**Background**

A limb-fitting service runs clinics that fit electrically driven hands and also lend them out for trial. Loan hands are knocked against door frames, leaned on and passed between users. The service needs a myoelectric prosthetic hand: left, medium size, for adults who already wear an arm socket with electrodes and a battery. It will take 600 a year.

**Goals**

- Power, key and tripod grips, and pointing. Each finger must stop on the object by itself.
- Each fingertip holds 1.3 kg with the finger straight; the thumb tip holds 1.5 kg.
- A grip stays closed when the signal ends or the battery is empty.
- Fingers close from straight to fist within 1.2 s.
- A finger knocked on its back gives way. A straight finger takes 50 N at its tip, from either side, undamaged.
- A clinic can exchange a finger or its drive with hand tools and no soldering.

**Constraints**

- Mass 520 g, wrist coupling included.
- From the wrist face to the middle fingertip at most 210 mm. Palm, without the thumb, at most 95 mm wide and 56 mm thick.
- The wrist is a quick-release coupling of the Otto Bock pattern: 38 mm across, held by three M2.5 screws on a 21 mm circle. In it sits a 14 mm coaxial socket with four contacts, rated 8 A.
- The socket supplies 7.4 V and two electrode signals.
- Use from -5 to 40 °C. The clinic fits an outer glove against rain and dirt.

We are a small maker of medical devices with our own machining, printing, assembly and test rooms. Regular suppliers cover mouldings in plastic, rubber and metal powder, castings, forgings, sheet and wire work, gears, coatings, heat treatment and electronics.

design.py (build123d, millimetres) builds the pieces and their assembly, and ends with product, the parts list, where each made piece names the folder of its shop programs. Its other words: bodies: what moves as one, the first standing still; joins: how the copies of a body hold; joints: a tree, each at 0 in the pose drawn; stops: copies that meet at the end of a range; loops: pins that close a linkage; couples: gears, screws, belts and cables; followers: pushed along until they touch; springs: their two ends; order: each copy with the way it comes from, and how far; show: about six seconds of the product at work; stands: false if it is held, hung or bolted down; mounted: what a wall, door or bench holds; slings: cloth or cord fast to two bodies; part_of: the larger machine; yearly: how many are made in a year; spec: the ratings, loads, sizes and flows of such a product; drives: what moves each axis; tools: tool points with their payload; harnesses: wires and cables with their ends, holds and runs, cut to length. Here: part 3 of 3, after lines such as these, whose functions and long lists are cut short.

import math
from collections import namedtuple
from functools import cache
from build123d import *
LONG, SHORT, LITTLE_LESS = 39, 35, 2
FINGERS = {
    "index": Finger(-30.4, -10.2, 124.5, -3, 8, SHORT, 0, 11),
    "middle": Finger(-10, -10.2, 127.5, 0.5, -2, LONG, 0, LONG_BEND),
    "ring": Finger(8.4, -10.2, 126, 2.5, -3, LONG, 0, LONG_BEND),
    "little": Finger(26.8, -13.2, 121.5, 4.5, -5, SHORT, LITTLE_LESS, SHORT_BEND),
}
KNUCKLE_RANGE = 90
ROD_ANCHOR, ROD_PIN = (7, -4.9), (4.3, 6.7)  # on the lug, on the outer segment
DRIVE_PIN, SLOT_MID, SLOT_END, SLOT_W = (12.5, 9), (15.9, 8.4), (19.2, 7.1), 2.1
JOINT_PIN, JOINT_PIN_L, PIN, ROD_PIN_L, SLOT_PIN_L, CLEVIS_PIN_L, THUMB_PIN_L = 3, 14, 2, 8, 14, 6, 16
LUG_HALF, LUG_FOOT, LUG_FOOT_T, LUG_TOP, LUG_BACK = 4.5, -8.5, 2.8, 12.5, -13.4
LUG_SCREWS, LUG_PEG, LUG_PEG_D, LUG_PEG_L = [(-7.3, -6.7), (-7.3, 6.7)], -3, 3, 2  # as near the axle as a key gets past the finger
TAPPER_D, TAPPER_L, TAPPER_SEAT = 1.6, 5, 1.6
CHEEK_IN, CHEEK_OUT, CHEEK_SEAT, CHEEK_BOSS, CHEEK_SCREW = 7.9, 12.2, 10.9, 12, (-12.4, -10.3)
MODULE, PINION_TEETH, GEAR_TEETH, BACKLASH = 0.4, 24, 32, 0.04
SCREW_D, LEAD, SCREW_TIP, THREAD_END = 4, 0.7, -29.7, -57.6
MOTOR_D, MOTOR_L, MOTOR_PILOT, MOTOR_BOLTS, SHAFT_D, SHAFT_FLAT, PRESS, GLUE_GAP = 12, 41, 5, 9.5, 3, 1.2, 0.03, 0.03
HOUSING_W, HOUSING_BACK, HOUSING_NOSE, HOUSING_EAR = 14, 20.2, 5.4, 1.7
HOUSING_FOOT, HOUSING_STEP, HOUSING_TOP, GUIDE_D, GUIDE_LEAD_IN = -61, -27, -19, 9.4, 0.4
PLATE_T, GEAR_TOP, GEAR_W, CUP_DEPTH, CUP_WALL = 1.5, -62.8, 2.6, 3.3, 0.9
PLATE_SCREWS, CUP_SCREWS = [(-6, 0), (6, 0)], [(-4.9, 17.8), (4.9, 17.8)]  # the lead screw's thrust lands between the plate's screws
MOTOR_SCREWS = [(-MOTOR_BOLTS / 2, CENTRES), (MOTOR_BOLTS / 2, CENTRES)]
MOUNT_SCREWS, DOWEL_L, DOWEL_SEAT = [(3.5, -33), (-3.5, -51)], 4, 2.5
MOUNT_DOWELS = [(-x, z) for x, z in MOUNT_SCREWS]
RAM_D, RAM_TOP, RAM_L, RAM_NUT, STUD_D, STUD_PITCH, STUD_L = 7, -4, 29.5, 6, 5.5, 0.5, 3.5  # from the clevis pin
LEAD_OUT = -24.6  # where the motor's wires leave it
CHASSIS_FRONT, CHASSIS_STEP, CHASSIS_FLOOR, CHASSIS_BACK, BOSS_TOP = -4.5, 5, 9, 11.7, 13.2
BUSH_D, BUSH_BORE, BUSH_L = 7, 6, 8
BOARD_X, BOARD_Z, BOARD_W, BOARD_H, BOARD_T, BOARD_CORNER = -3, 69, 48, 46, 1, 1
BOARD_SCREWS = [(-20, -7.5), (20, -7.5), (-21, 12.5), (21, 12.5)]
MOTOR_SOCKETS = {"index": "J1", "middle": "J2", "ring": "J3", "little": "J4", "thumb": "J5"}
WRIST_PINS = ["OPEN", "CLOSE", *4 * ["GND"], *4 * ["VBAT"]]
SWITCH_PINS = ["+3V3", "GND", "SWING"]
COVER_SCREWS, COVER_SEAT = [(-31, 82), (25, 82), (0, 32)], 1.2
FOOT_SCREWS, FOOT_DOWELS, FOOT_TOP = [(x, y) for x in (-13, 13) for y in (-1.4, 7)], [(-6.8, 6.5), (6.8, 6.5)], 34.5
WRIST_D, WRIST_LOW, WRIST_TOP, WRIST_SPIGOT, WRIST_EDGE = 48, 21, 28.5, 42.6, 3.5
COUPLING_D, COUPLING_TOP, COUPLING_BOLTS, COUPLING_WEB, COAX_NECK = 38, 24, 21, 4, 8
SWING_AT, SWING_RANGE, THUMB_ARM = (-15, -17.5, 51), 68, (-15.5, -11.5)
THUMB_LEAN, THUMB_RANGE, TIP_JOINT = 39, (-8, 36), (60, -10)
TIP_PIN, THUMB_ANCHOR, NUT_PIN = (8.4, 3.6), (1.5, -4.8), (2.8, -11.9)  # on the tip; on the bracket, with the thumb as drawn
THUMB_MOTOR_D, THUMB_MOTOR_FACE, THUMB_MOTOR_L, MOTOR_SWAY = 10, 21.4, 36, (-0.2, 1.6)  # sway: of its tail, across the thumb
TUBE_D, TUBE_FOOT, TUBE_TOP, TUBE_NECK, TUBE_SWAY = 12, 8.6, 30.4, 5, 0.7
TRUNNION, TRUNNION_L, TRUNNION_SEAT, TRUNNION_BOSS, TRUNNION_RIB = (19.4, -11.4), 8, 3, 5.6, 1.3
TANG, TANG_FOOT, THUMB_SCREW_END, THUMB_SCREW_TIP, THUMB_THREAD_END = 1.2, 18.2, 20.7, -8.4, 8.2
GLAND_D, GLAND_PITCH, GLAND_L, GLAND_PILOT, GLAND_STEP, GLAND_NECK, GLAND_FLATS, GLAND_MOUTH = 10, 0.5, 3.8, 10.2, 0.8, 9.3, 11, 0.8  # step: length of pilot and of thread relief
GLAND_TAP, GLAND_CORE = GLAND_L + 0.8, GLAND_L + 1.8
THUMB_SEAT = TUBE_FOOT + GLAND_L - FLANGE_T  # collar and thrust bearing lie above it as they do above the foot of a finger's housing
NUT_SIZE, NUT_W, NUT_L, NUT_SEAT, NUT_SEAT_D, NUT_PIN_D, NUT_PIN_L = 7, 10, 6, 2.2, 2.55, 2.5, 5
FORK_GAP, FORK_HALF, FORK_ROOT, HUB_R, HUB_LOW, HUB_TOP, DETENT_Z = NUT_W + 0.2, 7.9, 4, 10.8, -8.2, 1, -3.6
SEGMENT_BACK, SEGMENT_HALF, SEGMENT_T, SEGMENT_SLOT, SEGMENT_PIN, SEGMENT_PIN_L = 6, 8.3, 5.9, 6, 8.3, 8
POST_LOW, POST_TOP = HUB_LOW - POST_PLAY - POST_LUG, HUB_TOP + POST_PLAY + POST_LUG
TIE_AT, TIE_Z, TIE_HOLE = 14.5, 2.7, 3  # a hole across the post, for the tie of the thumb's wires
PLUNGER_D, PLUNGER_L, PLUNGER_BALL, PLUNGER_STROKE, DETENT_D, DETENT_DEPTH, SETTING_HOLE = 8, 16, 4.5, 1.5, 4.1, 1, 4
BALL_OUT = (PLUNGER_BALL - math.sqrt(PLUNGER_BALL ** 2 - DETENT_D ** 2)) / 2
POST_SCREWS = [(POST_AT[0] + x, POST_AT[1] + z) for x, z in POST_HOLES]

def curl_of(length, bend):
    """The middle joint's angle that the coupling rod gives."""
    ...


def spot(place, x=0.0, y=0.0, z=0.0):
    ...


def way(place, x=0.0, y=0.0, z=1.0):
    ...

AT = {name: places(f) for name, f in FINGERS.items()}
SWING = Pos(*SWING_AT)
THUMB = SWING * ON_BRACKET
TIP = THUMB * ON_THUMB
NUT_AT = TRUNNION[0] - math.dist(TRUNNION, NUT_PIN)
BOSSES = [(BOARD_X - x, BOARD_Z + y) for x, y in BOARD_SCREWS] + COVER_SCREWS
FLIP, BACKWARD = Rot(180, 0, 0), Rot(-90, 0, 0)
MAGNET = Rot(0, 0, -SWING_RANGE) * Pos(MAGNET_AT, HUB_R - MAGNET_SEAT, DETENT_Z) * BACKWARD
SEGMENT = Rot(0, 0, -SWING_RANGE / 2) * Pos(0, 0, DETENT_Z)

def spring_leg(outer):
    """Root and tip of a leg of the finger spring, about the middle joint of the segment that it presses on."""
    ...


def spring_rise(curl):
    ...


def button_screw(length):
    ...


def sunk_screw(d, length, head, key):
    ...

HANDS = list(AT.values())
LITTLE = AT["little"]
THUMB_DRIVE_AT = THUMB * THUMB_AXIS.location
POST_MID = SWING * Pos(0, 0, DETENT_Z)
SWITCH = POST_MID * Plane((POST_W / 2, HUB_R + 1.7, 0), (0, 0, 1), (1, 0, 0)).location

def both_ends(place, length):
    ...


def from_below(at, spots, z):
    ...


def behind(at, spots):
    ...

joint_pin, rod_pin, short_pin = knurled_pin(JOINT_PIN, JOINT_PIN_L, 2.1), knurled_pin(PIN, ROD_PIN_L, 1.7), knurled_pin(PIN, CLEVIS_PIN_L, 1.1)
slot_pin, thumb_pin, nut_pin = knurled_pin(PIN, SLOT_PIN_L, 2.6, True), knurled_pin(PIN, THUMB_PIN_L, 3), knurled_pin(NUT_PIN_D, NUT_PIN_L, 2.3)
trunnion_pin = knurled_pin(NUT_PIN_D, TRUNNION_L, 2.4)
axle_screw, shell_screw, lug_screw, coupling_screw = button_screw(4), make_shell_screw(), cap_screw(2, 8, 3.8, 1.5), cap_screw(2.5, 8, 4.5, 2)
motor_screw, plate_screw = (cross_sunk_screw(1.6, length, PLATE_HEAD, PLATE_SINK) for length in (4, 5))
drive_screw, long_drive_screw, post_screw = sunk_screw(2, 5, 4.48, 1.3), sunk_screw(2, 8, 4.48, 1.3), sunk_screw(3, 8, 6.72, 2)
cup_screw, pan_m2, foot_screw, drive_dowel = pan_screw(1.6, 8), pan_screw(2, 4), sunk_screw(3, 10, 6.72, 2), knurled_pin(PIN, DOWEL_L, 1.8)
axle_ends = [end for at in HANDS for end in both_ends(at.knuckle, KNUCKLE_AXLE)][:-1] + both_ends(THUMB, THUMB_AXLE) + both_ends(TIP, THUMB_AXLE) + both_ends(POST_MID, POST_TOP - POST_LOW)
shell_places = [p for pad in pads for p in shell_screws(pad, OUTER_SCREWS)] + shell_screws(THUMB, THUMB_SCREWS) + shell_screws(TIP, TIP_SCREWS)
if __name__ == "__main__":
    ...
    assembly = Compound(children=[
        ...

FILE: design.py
        *[at.link * Pos(0, 0, -CLEVIS_PIN_L / 2) * short_pin for at in HANDS],  # Clevis pin
        *[Pos(x, y, WRIST_TOP + CLEVIS_PIN_L / 2) * FLIP * short_pin for x, y in FOOT_DOWELS],  # Foot dowel
        *[at.drive * Pos(x, HOUSING_BACK + DOWEL_L - DOWEL_SEAT, z) * BACKWARD * FLIP * drive_dowel for at in HANDS for x, z in MOUNT_DOWELS],  # Drive dowel
        *[place * Pos(0, 0, -THUMB_PIN_L / 2) * thumb_pin for place in (THUMB * Pos(*THUMB_ANCHOR), TIP * Pos(*TIP_PIN))],  # Thumb link pin
        *[end * Pos(0, 0, -NUT_PIN_L) * nut_pin for end in both_ends(THUMB * Pos(*NUT_PIN), 2 * FORK_HALF)],  # Nut pin
        *[end * Pos(0, 0, TRUNNION_L - TRUNNION_SEAT) * FLIP * trunnion_pin for end in both_ends(THUMB * Pos(*TRUNNION), TUBE_D)],  # Trunnion pin
        *[end * axle_screw for end in axle_ends],  # Axle screw
        LITTLE.knuckle * Pos(0, 0, CHEEK_SEAT) * button_screw(8),  # Cheek axle screw-1
        LITTLE.knuckle * Pos(*CHEEK_SCREW, CHEEK_OUT) * sunk_screw(2, 6, 4.48, 1.3),  # Cheek screw-1
        *[place * shell_screw for place in shell_places],  # Shell screw
        *[at.knuckle * Pos(LUG_FOOT + LUG_FOOT_T, y, z) * Rot(0, 90, 0) * lug_screw for at in HANDS for y, z in LUG_SCREWS],  # Lug screw
        *[place * plate_screw for at in HANDS for place in from_below(at, PLATE_SCREWS, HOUSING_FOOT - PLATE_T)],  # Plate screw
        *[place * motor_screw for at in HANDS for place in from_below(at, MOTOR_SCREWS, HOUSING_FOOT - PLATE_T)],  # Motor screw
        *[place * cup_screw for at in HANDS for place in from_below(at, CUP_SCREWS, HOUSING_FOOT - PLATE_T - CUP_DEPTH - CUP_WALL)],  # Gear cover screw
        *[place * drive_screw for at in HANDS[:3] for place in behind(at, MOUNT_SCREWS)],  # Drive screw
        *[place * long_drive_screw for place in behind(LITTLE, MOUNT_SCREWS)],  # Long drive screw
        *[Pos(x, y, COUPLING_TOP) * FLIP * foot_screw for x, y in FOOT_SCREWS],  # Foot screw
        *[Pos(x, CHASSIS_BACK, z) * BACKWARD * post_screw for x, z in POST_SCREWS],  # Post screw
        *[Pos(x, BOSS_TOP + BOARD_T, z) * BACKWARD * pan_m2 for x, z in BOSSES[:len(BOARD_SCREWS)]],  # Board screw
        *[Pos(x, BOSS_TOP + COVER_SEAT, z) * BACKWARD * pan_m2 for x, z in COVER_SCREWS],  # Cover screw
        *[Rot(0, 0, 120 * k) * Pos(0, COUPLING_BOLTS / 2, COUPLING_TOP - COUPLING_WEB) * FLIP * coupling_screw for k in range(3)],  # Coupling screw
    ])


# ---------------------------------------------------------------- product
def xyz(vector):
    return [round(v, 5) for v in vector]


def copies(name, first, count):
    return [f"{name}-{first + k}" for k in range(count)]


def thread(male, d, pitch, start, end, x=0.0):
    return {"male": male, "d": d, "pitch": pitch, "from": [x, 0, start], "to": [x, 0, end]}


def made(material, finish, *names, **more):
    return {name: {"folder": name.lower().replace(" ", "_"), "material": material, "finish": finish, **more} for name in names}


def bought(standard, *names, **more):
    return {name: {"bought": standard, **more} for name in names}


def bought_pin(d, length, *names, where="at one end", finish="stainless steel"):
    return bought(f"knurled dowel pin {d} x {length}, hardened stainless, knurl {where}", *names, material="hardened steel", finish=finish, grams=round(0.0061 * d * d * length, 2))


def joint(name, on, moves, place, kind="hinge", **more):
    return {"name": name, "type": kind, "on": on, "moves": moves, "at": xyz(spot(place)), "axis": xyz(way(place)), **more}


def loop(first, second, place, **more):
    return {"between": [first, second], "at": xyz(spot(place)), "axis": xyz(way(place)), **more}


def motor_pins(digit):
    """A finger's motor has two leads and two contacts on each pole."""
    poles = sorted(["#_M1", "#_M2"] * (1 if digit == "thumb" else 2))
    return [net.replace("#", digit.upper()) for net in (*poles, "GND", "+3V3", "#_A", "#_B")]


def put(names, side=None, travel=20):
    return {"put": [names] if isinstance(names, str) else names, **({"from": xyz(side), "travel": travel} if side else {})}


NYLON, BLACK, GREY, RUBBER, DARK_STEEL = "PA6-GF30", "#252528 plastic", "#353538 plastic", "#1a1a1d rubber", "blackened steel"
FINGER_MOTOR = "coreless DC gear motor 12 mm, 7.4 V 2.3 A, 3.2 ohm, 10 mNm, planetary gearbox 6:1, with encoder and eight leads"
THUMB_MOTOR = "coreless DC gear motor 10 mm, 7.4 V 1 A, 4.6 mNm, planetary gearbox 16:1, with encoder and leads"
THRUST_BEARING = "thrust ball bearing F4-9M, 4 x 9 x 4, static rating 640 N"
PLUNGER = "sprung ball detent screw M8 x 16, heavy spring, 36 to 60 N, with locking patch"
pieces = {
    **made("aluminium 7075-T6", "#222225 anodised", "Chassis"),  # 50 N on a fingertip would bring 6061-T6 to its yield
    **made("aluminium 6061-T6", "#222225 anodised", "Drive housing"),
    **made("aluminium 6061-T6", "#38383c anodised", "Wrist plate"),
    **made("aluminium 7075-T6", "aluminium", "Thumb post", "Thumb bracket", "Gear plate"),
    **made("aluminium 7075-T6", "aluminium", "Thumb drive tube", threads=[thread(False, GLAND_D, GLAND_PITCH, TUBE_FOOT + GLAND_STEP + 0.3, TUBE_FOOT + GLAND_TAP)]),
    **made("phosphor bronze", "bronze", "Thumb gland", threads=[thread(True, GLAND_D, GLAND_PITCH, TUBE_FOOT + 2 * GLAND_STEP, TUBE_FOOT + GLAND_L)]),
    **made("aluminium 7075-T6", "aluminium", "Ram clevis", threads=[thread(True, STUD_D, STUD_PITCH, RAM_TOP - 1, RAM_TOP - STUD_L)]),
    **made("aluminium A380", "#252528 paint", "Knuckle lug"),
    **made(NYLON, BLACK, "Knuckle cheek", "Short inner segment", "Long inner segment", "Gear cover"),
    **made(NYLON, GREY, "Fingertip shell", "Fingertip lid", "Little fingertip shell", "Little fingertip lid", "Thumb shell", "Thumb lid", "Thumb tip shell", "Thumb tip lid"),
    **made(NYLON, "#4a4632 plastic", "Short coupling rod", "Long coupling rod"),
    **made("PC-ABS", "#2e2d30 plastic", "Back cover"),
    **made("rubber EPDM", RUBBER, "Palm gaiter", "Thumb gaiter", "Mode key"),
    **made("rubber NBR", RUBBER, "Finger pad", "Thumb pad"),
    **made("stainless steel 303", "stainless steel", "Knuckle axle", "Thumb axle", "Swing axle", "Motor pinion"),
    **made("stainless steel 303", "stainless steel", "Lead screw", threads=[thread(True, SCREW_D, LEAD, SCREW_TIP, THREAD_END)]),
    **made("stainless steel 303", "stainless steel", "Thumb lead screw", threads=[thread(True, SCREW_D, LEAD, THUMB_SCREW_TIP, THUMB_THREAD_END)]),
    **made("stainless steel 304", "stainless steel", "Thumb link"),
    **made("stainless spring steel 301", "stainless steel", "Index spring", "Finger spring"),
    **made("brass C360", "brass", "Screw gear"),
    **made("brass C260", "brass", "Drive link"),

    **made("phosphor bronze", "nickel", "Ram", threads=[thread(False, SCREW_D, LEAD, RAM_TOP - RAM_L, RAM_TOP - RAM_L + RAM_NUT), thread(False, STUD_D, STUD_PITCH, RAM_TOP, RAM_TOP - STUD_L - 1)]),
    **made("phosphor bronze", "bronze", "Thumb nut", threads=[thread(False, SCREW_D, LEAD, -NUT_L / 2, NUT_L / 2)]),
    **made("phosphor bronze", "bronze", "Screw bush"),
    **made("stainless steel 420", "hardened steel", "Detent segment"),
    **made("FR4", "green plastic", "Control board"),
    **bought(FINGER_MOTOR, "Finger motor", material="steel", finish="nickel", grams=17.3, threads=[thread(False, 1.6, 0.35, HOUSING_FOOT, HOUSING_FOOT + 3.2, x) for x, _ in MOTOR_SCREWS]),
    **bought(FINGER_MOTOR, "Finger motor shaft", material="steel", finish="steel", grams=0.5),
    **bought(THUMB_MOTOR, "Thumb motor", material="steel", finish="nickel", grams=14),
    **bought(THUMB_MOTOR, "Thumb motor shaft", material="steel", finish="steel", grams=0.5),
    **bought("quick-release prosthetic wrist coupling, Otto Bock pattern", "Wrist coupling", material="stainless steel", finish="stainless steel", grams=48),
    **bought("coaxial wrist socket, 4 contacts, 8 A, with leads", "Coaxial socket", material="PBT", finish="black plastic", grams=5, threads=[thread(True, COAX_NECK, 1.25, COUPLING_TOP, COUPLING_TOP + 4)]),
    **bought(PLUNGER, "Plunger body", material="mild steel", finish=DARK_STEEL, grams=4.8, threads=[thread(True, PLUNGER_D, 1.25, -PLUNGER_L, 0)]),
    **bought(PLUNGER, "Plunger ball", material="hardened steel", finish="hardened steel", grams=0.37),
    **bought("Hall switch 3.3 V, omnipolar, 4 mT, 4 x 3 mm, with leads", "Thumb switch", material="epoxy", finish="black plastic", grams=0.2),
    **bought("MAGNET 3x1", "Magnet"),
    **bought(THRUST_BEARING, "Bearing shaft washer", material="hardened steel", finish="hardened steel", grams=0.45),
    **bought(THRUST_BEARING, "Bearing housing washer", material="hardened steel", finish="hardened steel", grams=0.75),
    **bought(f"ISO2338 {PIN}x{SEGMENT_PIN_L}", "Segment pin"),
    **bought(f"nylon bush {BUSH_BORE} x {BUSH_D} x {BUSH_L}", "Cable bush", material="nylon", finish="white plastic", grams=0.1),
    **bought_pin(JOINT_PIN, JOINT_PIN_L, "Joint pin", finish=DARK_STEEL),
    **bought_pin(PIN, ROD_PIN_L, "Rod pin"),
    **bought_pin(PIN, SLOT_PIN_L, "Drive pin", where="in the middle", finish=DARK_STEEL),
    **bought_pin(PIN, CLEVIS_PIN_L, "Clevis pin", "Foot dowel"),
    **bought_pin(PIN, DOWEL_L, "Drive dowel"),
    **bought_pin(PIN, THUMB_PIN_L, "Thumb link pin"),
    **bought_pin(NUT_PIN_D, NUT_PIN_L, "Nut pin"),
    **bought_pin(NUT_PIN_D, TRUNNION_L, "Trunnion pin"),
    **bought("ISO7380 M2.5x4", "Axle screw", finish=DARK_STEEL),
    **bought("ISO7380 M2.5x8", "Cheek axle screw", finish=DARK_STEEL),
    **bought("ISO10642 M2x6", "Cheek screw", finish=DARK_STEEL),
    **bought(f"thread-forming screw for plastics {TAPPER_D} x {TAPPER_L}, pan head, blunt", "Shell screw", material="steel", finish=DARK_STEEL, grams=0.1, threads=[thread(True, TAPPER_D, -0.64, 0, -TAPPER_L)]),
    **bought("ISO4762 M2x8", "Lug screw", finish=DARK_STEEL),
    **bought("countersunk screw ISO 7046, M1.6 x 5", "Plate screw", material="stainless steel", finish="stainless steel", grams=0.08, threads=[thread(True, 1.6, 0.35, -0.7, -5)]),
    **bought("countersunk screw ISO 7046, M1.6 x 4", "Motor screw", material="stainless steel", finish="stainless steel", grams=0.07, threads=[thread(True, 1.6, 0.35, -0.7, -4)]),
    **bought("ISO7045 M1.6x8", "Gear cover screw"),
    **bought("ISO10642 M2x5", "Drive screw"),
    **bought("ISO10642 M2x8", "Long drive screw"),
    **bought("ISO10642 M3x10", "Foot screw"),
    **bought("ISO10642 M3x8", "Post screw"),
    **bought("ISO7045 M2x4", "Board screw", "Cover screw", finish=DARK_STEEL),
    **bought("ISO4762 M2.5x8", "Coupling screw"),
}

ABOVE, BELOW, AHEAD, BEHIND = (0, 0, 1), (0, 0, -1), (0, -1, 0), (0, 1, 0)
bodies, joins, joints, stops, loops, couples, springs, drives, tools = {"palm": ["Chassis-1"]}, [], [], [], [], [], [], [], []
# Lead screws, rams, bushes, gland, thrust bearings, gears and detent go together with PFPE grease, which the drives' forces rest on
order = [{"group": "frame", "steps": [put("Chassis-1"), put("Cable bush-1", BELOW)]}, put("Wrist plate-1"), put(copies("Foot dowel", 1, 2), ABOVE), put("@frame", ABOVE),
         put(copies("Foot screw", 1, len(FOOT_SCREWS)), BELOW), put("Coaxial socket-1", BELOW), put("Wrist coupling-1", BELOW, 30), put(copies("Coupling screw", 1, 3), BELOW, 30)]

for n, (name, f) in enumerate(FINGERS.items(), 1):
    at = AT[name]
    size, which = ("Long", n - 1) if f.length == LONG else ("Short", 1 + n // 4)
    inner, rod = f"{size} inner segment-{which}", f"{size} coupling rod-{which}"
    shell, lid = (f"Little fingertip {half}-1" if f.short else f"Fingertip {half}-{n}" for half in ("shell", "lid"))
    spring = f"Finger spring-{n - 1}" if n > 1 else "Index spring-1"
    anchor_pin, eye_pin = copies("Rod pin", 2 * n - 1, 2)
    tip_screws, washers = copies("Shell screw", 3 * n - 2, 3), [f"Bearing shaft washer-{n}", f"Bearing housing washer-{n}"]
    motor_parts, dowels = [f"Finger motor-{n}", f"Finger motor shaft-{n}"], copies("Drive dowel", 2 * n - 1, 2)
    bodies |= {f"{name} inner": [inner, f"Joint pin-{n}", spring], f"{name} outer": [shell, lid, f"Finger pad-{n}", eye_pin, *tip_screws], f"{name} rod": [rod],
               f"{name} ram": [f"Ram-{n}", f"Ram clevis-{n}", f"Clevis pin-{n}"], f"{name} link": [f"Drive link-{n}", f"Drive pin-{n}"],
               f"{name} screw": [f"Lead screw-{n}", f"Screw gear-{n}", washers[0]], f"{name} rotor": [motor_parts[1], f"Motor pinion-{n}"]}
    joins += [[a, b, "press"] for a, b in ((f"Joint pin-{n}", inner), (anchor_pin, f"Knuckle lug-{n}"), (eye_pin, shell), (f"Clevis pin-{n}", f"Ram clevis-{n}"), (f"Drive pin-{n}", f"Drive link-{n}"),
                                           (f"Screw bush-{n}", f"Gear plate-{n}"), *((dowel, f"Drive housing-{n}") for dowel in dowels))]
    joins += [[f"Finger pad-{n}", shell, "glue"], [f"Motor pinion-{n}", motor_parts[1], "glue"], [f"Screw gear-{n}", f"Lead screw-{n}", "glue"], [washers[0], f"Lead screw-{n}", "glue"]]
    # The controller finds each digit's zero by running it slowly onto its open stop
    stops += [{"joint": f"{name} knuckle", "at": angle - f.bend, "between": [f"Ram-{n}", other]} for angle, other in ((0, f"Drive housing-{n}"), (KNUCKLE_RANGE, washers[1]))]
    joints += [joint(f"{name} knuckle", "palm", f"{name} inner", at.knuckle, range=[-f.bend, KNUCKLE_RANGE - f.bend]), joint(f"{name} middle joint", f"{name} inner", f"{name} outer", at.joint),
               joint(f"{name} rod", "palm", f"{name} rod", at.rod), joint(f"{name} ram", "palm", f"{name} ram", at.ram * Pos(0, 0, RAM_TOP - RAM_L + RAM_NUT), "slide"),
               joint(f"{name} link", f"{name} ram", f"{name} link", at.link), joint(f"{name} screw", "palm", f"{name} screw", at.drive * Pos(0, 0, HOUSING_FOOT)),
               joint(f"{name} rotor", "palm", f"{name} rotor", at.motor * Pos(0, 0, HOUSING_FOOT))]
    loops += [loop(f"{name} rod", f"{name} outer", at.outer * Pos(*ROD_PIN)), loop(f"{name} inner", f"{name} link", at.inner * Pos(*DRIVE_PIN))]
    couples += [{"follows": f"{name} screw", "drive": f"{name} ram", "ratio": -360 / LEAD, "between": [f"Lead screw-{n}", f"Ram-{n}"]},
                {"follows": f"{name} rotor", "drive": f"{name} screw", "ratio": -GEAR_TEETH / PINION_TEETH, "between": [f"Motor pinion-{n}", f"Screw gear-{n}"]}]
    rise = spring_rise(curl_of(f.length, f.bend)) / 2
    springs += [{"copy": spring, "from": [f"{name} inner", xyz(spot(at.joint, *spring_leg(False)[1], -rise))], "to": [f"{name} outer", xyz(spot(at.outer, *spring_leg(True)[1], rise))]}]
    drives += [{"joint": f"{name} knuckle", "by": motor_parts, "rated": 0.48, "peak": 1.6, "speed": 96}]
    # The payload is a grip: the straight finger presses with 14 N at stall, and the screw then holds that without current
    tools += [{"on": f"Finger pad-{n}", "at": xyz(spot(at.outer, 36 - f.short, 11)), "payload_kg": 1.3}]
    up, side, along = way(at.drive), way(at.knuckle), way(at.knuckle, 1, 0, 0)
    order += [
        {"group": f"{name} spindle", "steps": [put(f"Lead screw-{n}"), put(washers, up, 35), put(f"Ram-{n}", up, 35)]},
        {"group": f"{name} plate", "steps": [put(f"Gear plate-{n}"), put(f"Screw bush-{n}", up)]},
        {"group": f"{name} clevis", "steps": [put(f"Ram clevis-{n}"), put(f"Drive link-{n}", up), put(f"Clevis pin-{n}", side)]},
        # The motor goes into its bore shaft first, so its leads stay outside
        {"group": f"{name} drive", "steps": [
            put(f"Drive housing-{n}"), put(dowels, BEHIND), put(f"@{name} spindle", -up, 65), put(f"@{name} plate", -up), put(copies("Plate screw", 2 * n - 1, 2), -up),
            put(motor_parts, up, 50), put(copies("Motor screw", 2 * n - 1, 2), -up), put(f"Screw gear-{n}", -up), put(f"Motor pinion-{n}", -up),
            put(f"Gear cover-{n}", -up), put(copies("Gear cover screw", 2 * n - 1, 2), -up), put(f"@{name} clevis", up)]},
        put(f"@{name} drive", AHEAD, 40), put(copies("Long drive screw", 1, 2) if f.short else copies("Drive screw", 2 * n - 1, 2), BEHIND),
        {"group": f"{name} finger", "steps": [
            put(shell), put(eye_pin, -side), put(rod, -side), put(spring, -side), put(f"Finger pad-{n}", -side), put(lid, -side), put(tip_screws, -side),
            {"put": [inner], "path": [xyz(way(at.inner, *move, 0)) for move in ((-21, -9), (-36, 0))]}, put(f"Joint pin-{n}", side)]}]
    lug_screws = put(copies("Lug screw", 2 * n - 1, 2), along, 30)
    pinning = [put(anchor_pin, side), put(f"Knuckle axle-{n}", side), put(f"Axle screw-{2 * n - 1}", -side), *([] if f.short else [put(f"Axle screw-{2 * n}", side)])]
    if name == "index":
        order += [put(f"Knuckle lug-{n}", along, 30), lug_screws, put(f"@{name} finger", along, 70), *pinning]
    else:
        order[-1]["steps"] += [put(f"Knuckle lug-{n}", -along, 30), *pinning]
        order += [put(f"@{name} finger", along, 70), lug_screws]
    order += [put(f"Drive pin-{n}", side)]
order += [put("Knuckle cheek-1", side), put(["Cheek axle screw-1", "Cheek screw-1"], side)]

thumb_washers, thumb_motor = ["Bearing shaft washer-5", "Bearing housing washer-5"], ["Thumb motor-1", "Thumb motor shaft-1"]
bodies |= {"thumb bracket": ["Thumb bracket-1", "Detent segment-1", "Segment pin-1", "Magnet-1", "Thumb link pin-1", *copies("Nut pin", 1, 2)],
           "thumb body": ["Thumb shell-1", "Thumb lid-1", "Thumb gaiter-1", "Thumb axle-1", *copies("Axle screw", 8, 2), *copies("Shell screw", 13, 3)],
           "thumb drive": ["Thumb drive tube-1", "Thumb motor-1", thumb_washers[1], "Thumb gland-1", *copies("Trunnion pin", 1, 2)],
           "thumb tip": ["Thumb tip shell-1", "Thumb tip lid-1", "Thumb pad-1", "Thumb link pin-2", "Thumb axle-2", *copies("Axle screw", 10, 2), *copies("Shell screw", 16, 2)],
           "thumb link": ["Thumb link-1"], "thumb nut": ["Thumb nut-1"], "thumb screw": ["Thumb lead screw-1", thumb_motor[1], thumb_washers[0]], "detent ball": ["Plunger ball-1"]}
joins += [[a, b, "press"] for a, b in (("Thumb link pin-1", "Thumb bracket-1"), ("Nut pin-1", "Thumb bracket-1"), ("Nut pin-2", "Thumb bracket-1"), ("Thumb link pin-2", "Thumb tip shell-1"),
                                       ("Trunnion pin-1", "Thumb drive tube-1"), ("Trunnion pin-2", "Thumb drive tube-1"), ("Segment pin-1", "Thumb bracket-1"),
                                       ("Foot dowel-1", "Wrist plate-1"), ("Foot dowel-2", "Wrist plate-1"))]
joins += [[a, b, "glue"] for a, b in (("Thumb pad-1", "Thumb tip shell-1"), ("Thumb motor-1", "Thumb drive tube-1"), ("Magnet-1", "Thumb bracket-1"), ("Thumb switch-1", "Thumb post-1"),
                                      (thumb_washers[0], "Thumb lead screw-1"), ("Detent segment-1", "Thumb bracket-1"), ("Cable bush-1", "Chassis-1"), ("Mode key-1", "Back cover-1"),
                                      ("Thumb gaiter-1", "Palm gaiter-1"))]
joins += [["Thumb gaiter-1", "Thumb shell-1", "snap"]]
joins += [["Palm gaiter-1", "Chassis-1", "snap"]]
# The detent lets go at 0.8 Nm without friction and over 1 Nm greased; two fingers on the pad ask 0.5 Nm, the gaiter's opened folds under 0.1
joints += [joint("thumb swing", "palm", "thumb bracket", POST_MID, range=[0, SWING_RANGE], holds_by=["Plunger ball-1", "Detent segment-1"]),
           joint("thumb base", "thumb bracket", "thumb body", THUMB, range=list(THUMB_RANGE)), joint("thumb outer joint", "thumb body", "thumb tip", TIP),
           joint("thumb link", "thumb bracket", "thumb link", THUMB * Pos(*THUMB_ANCHOR)), joint("thumb drive", "thumb body", "thumb drive", THUMB * Pos(*TRUNNION)),
           joint("thumb nut", "thumb drive", "thumb nut", THUMB_DRIVE_AT * Pos(0, 0, NUT_AT), "slide"), joint("thumb screw", "thumb drive", "thumb screw", THUMB_DRIVE_AT * Pos(0, 0, THUMB_SEAT)),
           joint("detent", "palm", "detent ball", POST_MID * Pos(0, HUB_R) * BACKWARD, "slide", range=[BALL_OUT + 0.1 - PLUNGER_STROKE, BALL_OUT + 0.1])]
stops += [{"joint": "thumb swing", "at": angle, "between": ["Thumb bracket-1", "Thumb post-1"]} for angle in (0, SWING_RANGE)]
stops += [{"joint": "thumb base", "at": THUMB_RANGE[0], "between": ["Thumb nut-1", "Thumb gland-1"]}]
loops += [loop("thumb link", "thumb tip", TIP * Pos(*TIP_PIN)), loop("thumb nut", "thumb bracket", THUMB * Pos(*NUT_PIN))]
couples += [{"follows": "thumb screw", "drive": "thumb nut", "ratio": -360 / LEAD, "between": ["Thumb lead screw-1", "Thumb nut-1"]}]
# Behind bridge, shunt and fuse the motor stalls at 0.9 A: 4.1 mNm x 16 x 0.8 on an M4 screw of 35% gives 165 N, at a lever of 11.3 to 12.2 mm; the pivots take 0.1 Nm
drives += [{"joint": "thumb base", "by": thumb_motor, "rated": 0.55, "peak": 1.65, "speed": 40}]
tools += [{"on": "Thumb pad-1", "at": xyz(spot(TIP, 26, 11)), "payload_kg": 1.5}]
up, side = way(THUMB_DRIVE_AT), way(THUMB)
order += [
    {"group": "thumb drive", "steps": [put("Thumb lead screw-1"), put(thumb_washers, up), put("Thumb drive tube-1", up), put("Thumb gland-1", -up, 25),
                                      put("Trunnion pin-1", -side), put("Trunnion pin-2", side), put(thumb_motor, up), put("Thumb nut-1", -up)]},
    {"group": "thumb", "steps": [
        put("Thumb bracket-1"), put("Detent segment-1", way(SEGMENT, 0, 1, 0)), put("Segment pin-1", ABOVE), put("Magnet-1", way(MAGNET)),
        put("Thumb link-1", up), put("Thumb link pin-1", side), put("@thumb drive", way(THUMB, 0, -1, 0)), put("Nut pin-1", -side), put("Nut pin-2", side),
        put("Thumb shell-1", side, 35), put("Thumb lid-1", -side), put(copies("Shell screw", 13, 3), -side),
        put("Thumb axle-1", -side, 30), put("Axle screw-8", -side), put("Axle screw-9", side),
        put("Thumb tip shell-1", side), put("Thumb pad-1", -side), put("Thumb tip lid-1", -side), put(copies("Shell screw", 16, 2), -side), put("Thumb link pin-2", side, 30),
        put("Thumb axle-2", -side, 30), put("Axle screw-10", -side), put("Axle screw-11", side),
        put("Thumb post-1", BEHIND), put("Swing axle-1", BELOW), put("Axle screw-12", BELOW), put("Axle screw-13", ABOVE), put(["Plunger body-1", "Plunger ball-1"], BEHIND), put("Thumb switch-1", (1, 0, 0))]},
    put("@thumb", AHEAD, 50), put(copies("Post screw", 1, 2), BEHIND), put("Control board-1", BEHIND), put(copies("Board screw", 1, 4), BEHIND),
    put("Palm gaiter-1", AHEAD, 60), put("Thumb gaiter-1", way(THUMB, 1, 0, 0), 120),
    {"group": "cover", "steps": [put("Back cover-1"), put("Mode key-1", BEHIND)]}, put("@cover", BEHIND, 30), put(copies("Cover screw", 1, 3), BEHIND)]


def tie(copy, at, along, after):
    return {"tie": copy, "at": xyz(at), "along": xyz(along), "after": after}


def lead(copy, at, out, row, pitch):
    return {"on": copy, "by": "lead", "at": xyz(at), "out": xyz(out), "row": xyz(row), "pitch": pitch}


def harness(name, unit, socket, run, wires, holds=None, after="Board screw-1", cover=None, **plug):
    """A unit's own leads, cut to length and crimped into a plug. wires: net, size and colour, amps."""
    via = ["unit", *run, "plug"]
    plug |= {"board": "Control board-1", "ref": socket, "after": "Board screw-1", "keyed": "a coloured sleeve on each lead"}
    return {"name": name, "after": after, "ends": {"unit": unit, "plug": plug}, "holds": holds or {}, "runs": [{"via": via, "cover": cover} if cover else via],
            "wires": [[net, f"unit.{k}", f"plug.{k}", wire, amps] for k, (net, wire, amps) in enumerate(wires, 1)]}


def motor_wires(digit, gauge, kind, stall):
    nets = motor_pins(digit)
    power = [(net, f"AWG{gauge} {kind} {'red' if net.endswith('1') else 'blue'}", stall / nets.count(net)) for net in nets[:-4]]
    return power + [(net, f"AWG32 {kind} {colour}", 0.01) for net, colour in zip(nets[-4:], ("black", "orange", "yellow", "white"))]


# VBAT: 7.4 V from the protected battery in the arm's socket: 2 A running, 7 A for a moment in a grip, in which the controller lets three fingers and the thumb tighten at once and the
# last finger after them. Coaxial socket (8 A), four wires and four 2 A contacts of J6 on each pole, 7 A fuse, then VM.
# +3V3: 110 mA from the step-down converter U2 (500 mA): 50 for controller, radio and sounder, 10 for each encoder and the thumb switch. The two electrodes come in on J6.
# Index, middle, ring, little and thumb motor: bridges U4 to U8 (4 A), each with its encoder on J1 to J5 (1 A a contact). Thumb switch: J7.
# The wires are listed with the stall currents, 2 A a finger and 1 A the thumb, which flow for 0.1 s until the shunt has the motor switched off.
# Each bridge has a resettable fuse (F2 to F6) against a short or a stall that lasts. At 45 C a finger's holds 0.9 A and the thumb's 0.42; the rated torques draw 0.6 and 0.3.
# The lead screws lock themselves, so there are no brakes; the battery's switch cuts all drives.
LEAD_LENGTHS = {"index": 18, "middle": 16, "ring": 16, "little": 22}
WRIST_WIRES = {"OPEN": ("AWG28 PTFE grey", 0), "CLOSE": ("AWG28 PTFE violet", 0), "GND": ("AWG26 PTFE black", 1.75), "VBAT": ("AWG26 PTFE red", 1.75)}
harnesses = [harness(f"{name.title()} motor", lead(f"Finger motor-{n}", spot(at.motor, 0, MOTOR_D / 2, LEAD_OUT), BEHIND, way(at.motor, -1, 0, 0), 0.8), MOTOR_SOCKETS[name], [LEAD_LENGTHS[name]],
                     motor_wires(name, 28, "PTFE", 2)) for n, (name, at) in enumerate(AT.items(), 1)]
harnesses += [
    harness("Thumb motor", lead("Thumb motor-1", spot(THUMB_DRIVE_AT, 0, THUMB_MOTOR_D / 2, 48), way(THUMB, -0.8, 0, 0.6), way(THUMB, 0, 1, 0), 0.8), MOTOR_SOCKETS["thumb"],
            [14, "root", 75, xyz(spot(THUMB, 27, -5.4, 5)), xyz(spot(THUMB, 17, -5, 4.6)), xyz(spot(THUMB, 7, -2.8, 3)), xyz(spot(SWING, -15, -6.5, 6)), xyz(spot(SWING, -3, 0, 7.5)), "post", 54, [-3, 6, 53], [8, 8, 42], [12, 15, 38.5]],
            motor_wires("thumb", 30, "silicone flex", 1),
            {"root": tie("Thumb motor-1", spot(THUMB_DRIVE_AT, 3.2, 5.4, TUBE_TOP + 5), way(THUMB, -1, 0, 0), "Thumb nut-1"),
             "post": tie("Thumb post-1", spot(SWING, 1, TIE_AT, POST_TOP + 1.3), BEHIND, "Thumb switch-1")}, "Thumb nut-1"),
    harness("Thumb switch", lead("Thumb switch-1", spot(SWITCH, 0, -1.5, 0.8), BEHIND, BELOW, 1.27), "J7", [45, [-3, 7, 43], [-2.5, 12, 40], [-14, 13.3, 38]],
            zip(SWITCH_PINS, [f"AWG32 PTFE {colour}" for colour in ("orange", "black", "green")], (0.01, 0.01, 0))),
    harness("Wrist", {**lead("Coaxial socket-1", (0, 0, COUPLING_TOP + 4), ABOVE, (-1, 0, 0), 1), "pins": {str(k + 1): [2 - k // 2, k % 2 - 0.5, COUPLING_TOP + 4] for k in range(len(WRIST_PINS))}},
            "J6", [32, [0.5, 1, 38], [2, 10, 39.5]], [(net, *WRIST_WIRES[net]) for net in WRIST_PINS], cover="sleeve", fitted_in_place=True)]


def grip(thumb=0, swing=0, **bends):
    return {**{f"{name} knuckle": bends.get(name, 0) - f.bend for name, f in FINGERS.items()}, "thumb base": thumb, "thumb swing": swing}


product = {
    "name": "Myoelectric prosthetic hand, left",
    "yearly": 600,
    "pieces": pieces, "bodies": bodies, "joins": joins, "joints": joints, "stops": stops, "loops": loops, "couples": couples, "springs": springs, "drives": drives, "tools": tools, "order": order,
    "harnesses": harnesses,
    "slings": [["Thumb gaiter-1", "palm", "thumb body"]],
    "followers": [{"joint": "detent", "between": ["Plunger ball-1", "Detent segment-1"], "toward": -1}],
    "show": [{"move": grip(THUMB_RANGE[0]), "seconds": 1},  # open hand, every digit on its stop
             {"move": grip(19.5, index=70, middle=75, ring=80, little=82), "seconds": 1},  # key grip
             {"move": grip(), "seconds": 1},
             {"move": grip(0, SWING_RANGE), "seconds": 0.7},  # the user swings the thumb across
             {"move": grip(11, SWING_RANGE, index=43, middle=48.7, ring=85, little=83), "seconds": 1},  # tripod grip
             {"move": grip(0, SWING_RANGE), "seconds": 1},
             {"move": grip(), "seconds": 0.6},
             {"move": grip(**{name: f.bend for name, f in FINGERS.items()}), "seconds": 1}],  # pointing
    "stands": False, "mounted": ["Wrist coupling-1"], "part_of": "arm prosthesis",
    "spec": {"grams": 520, "volts": 7.4},
}
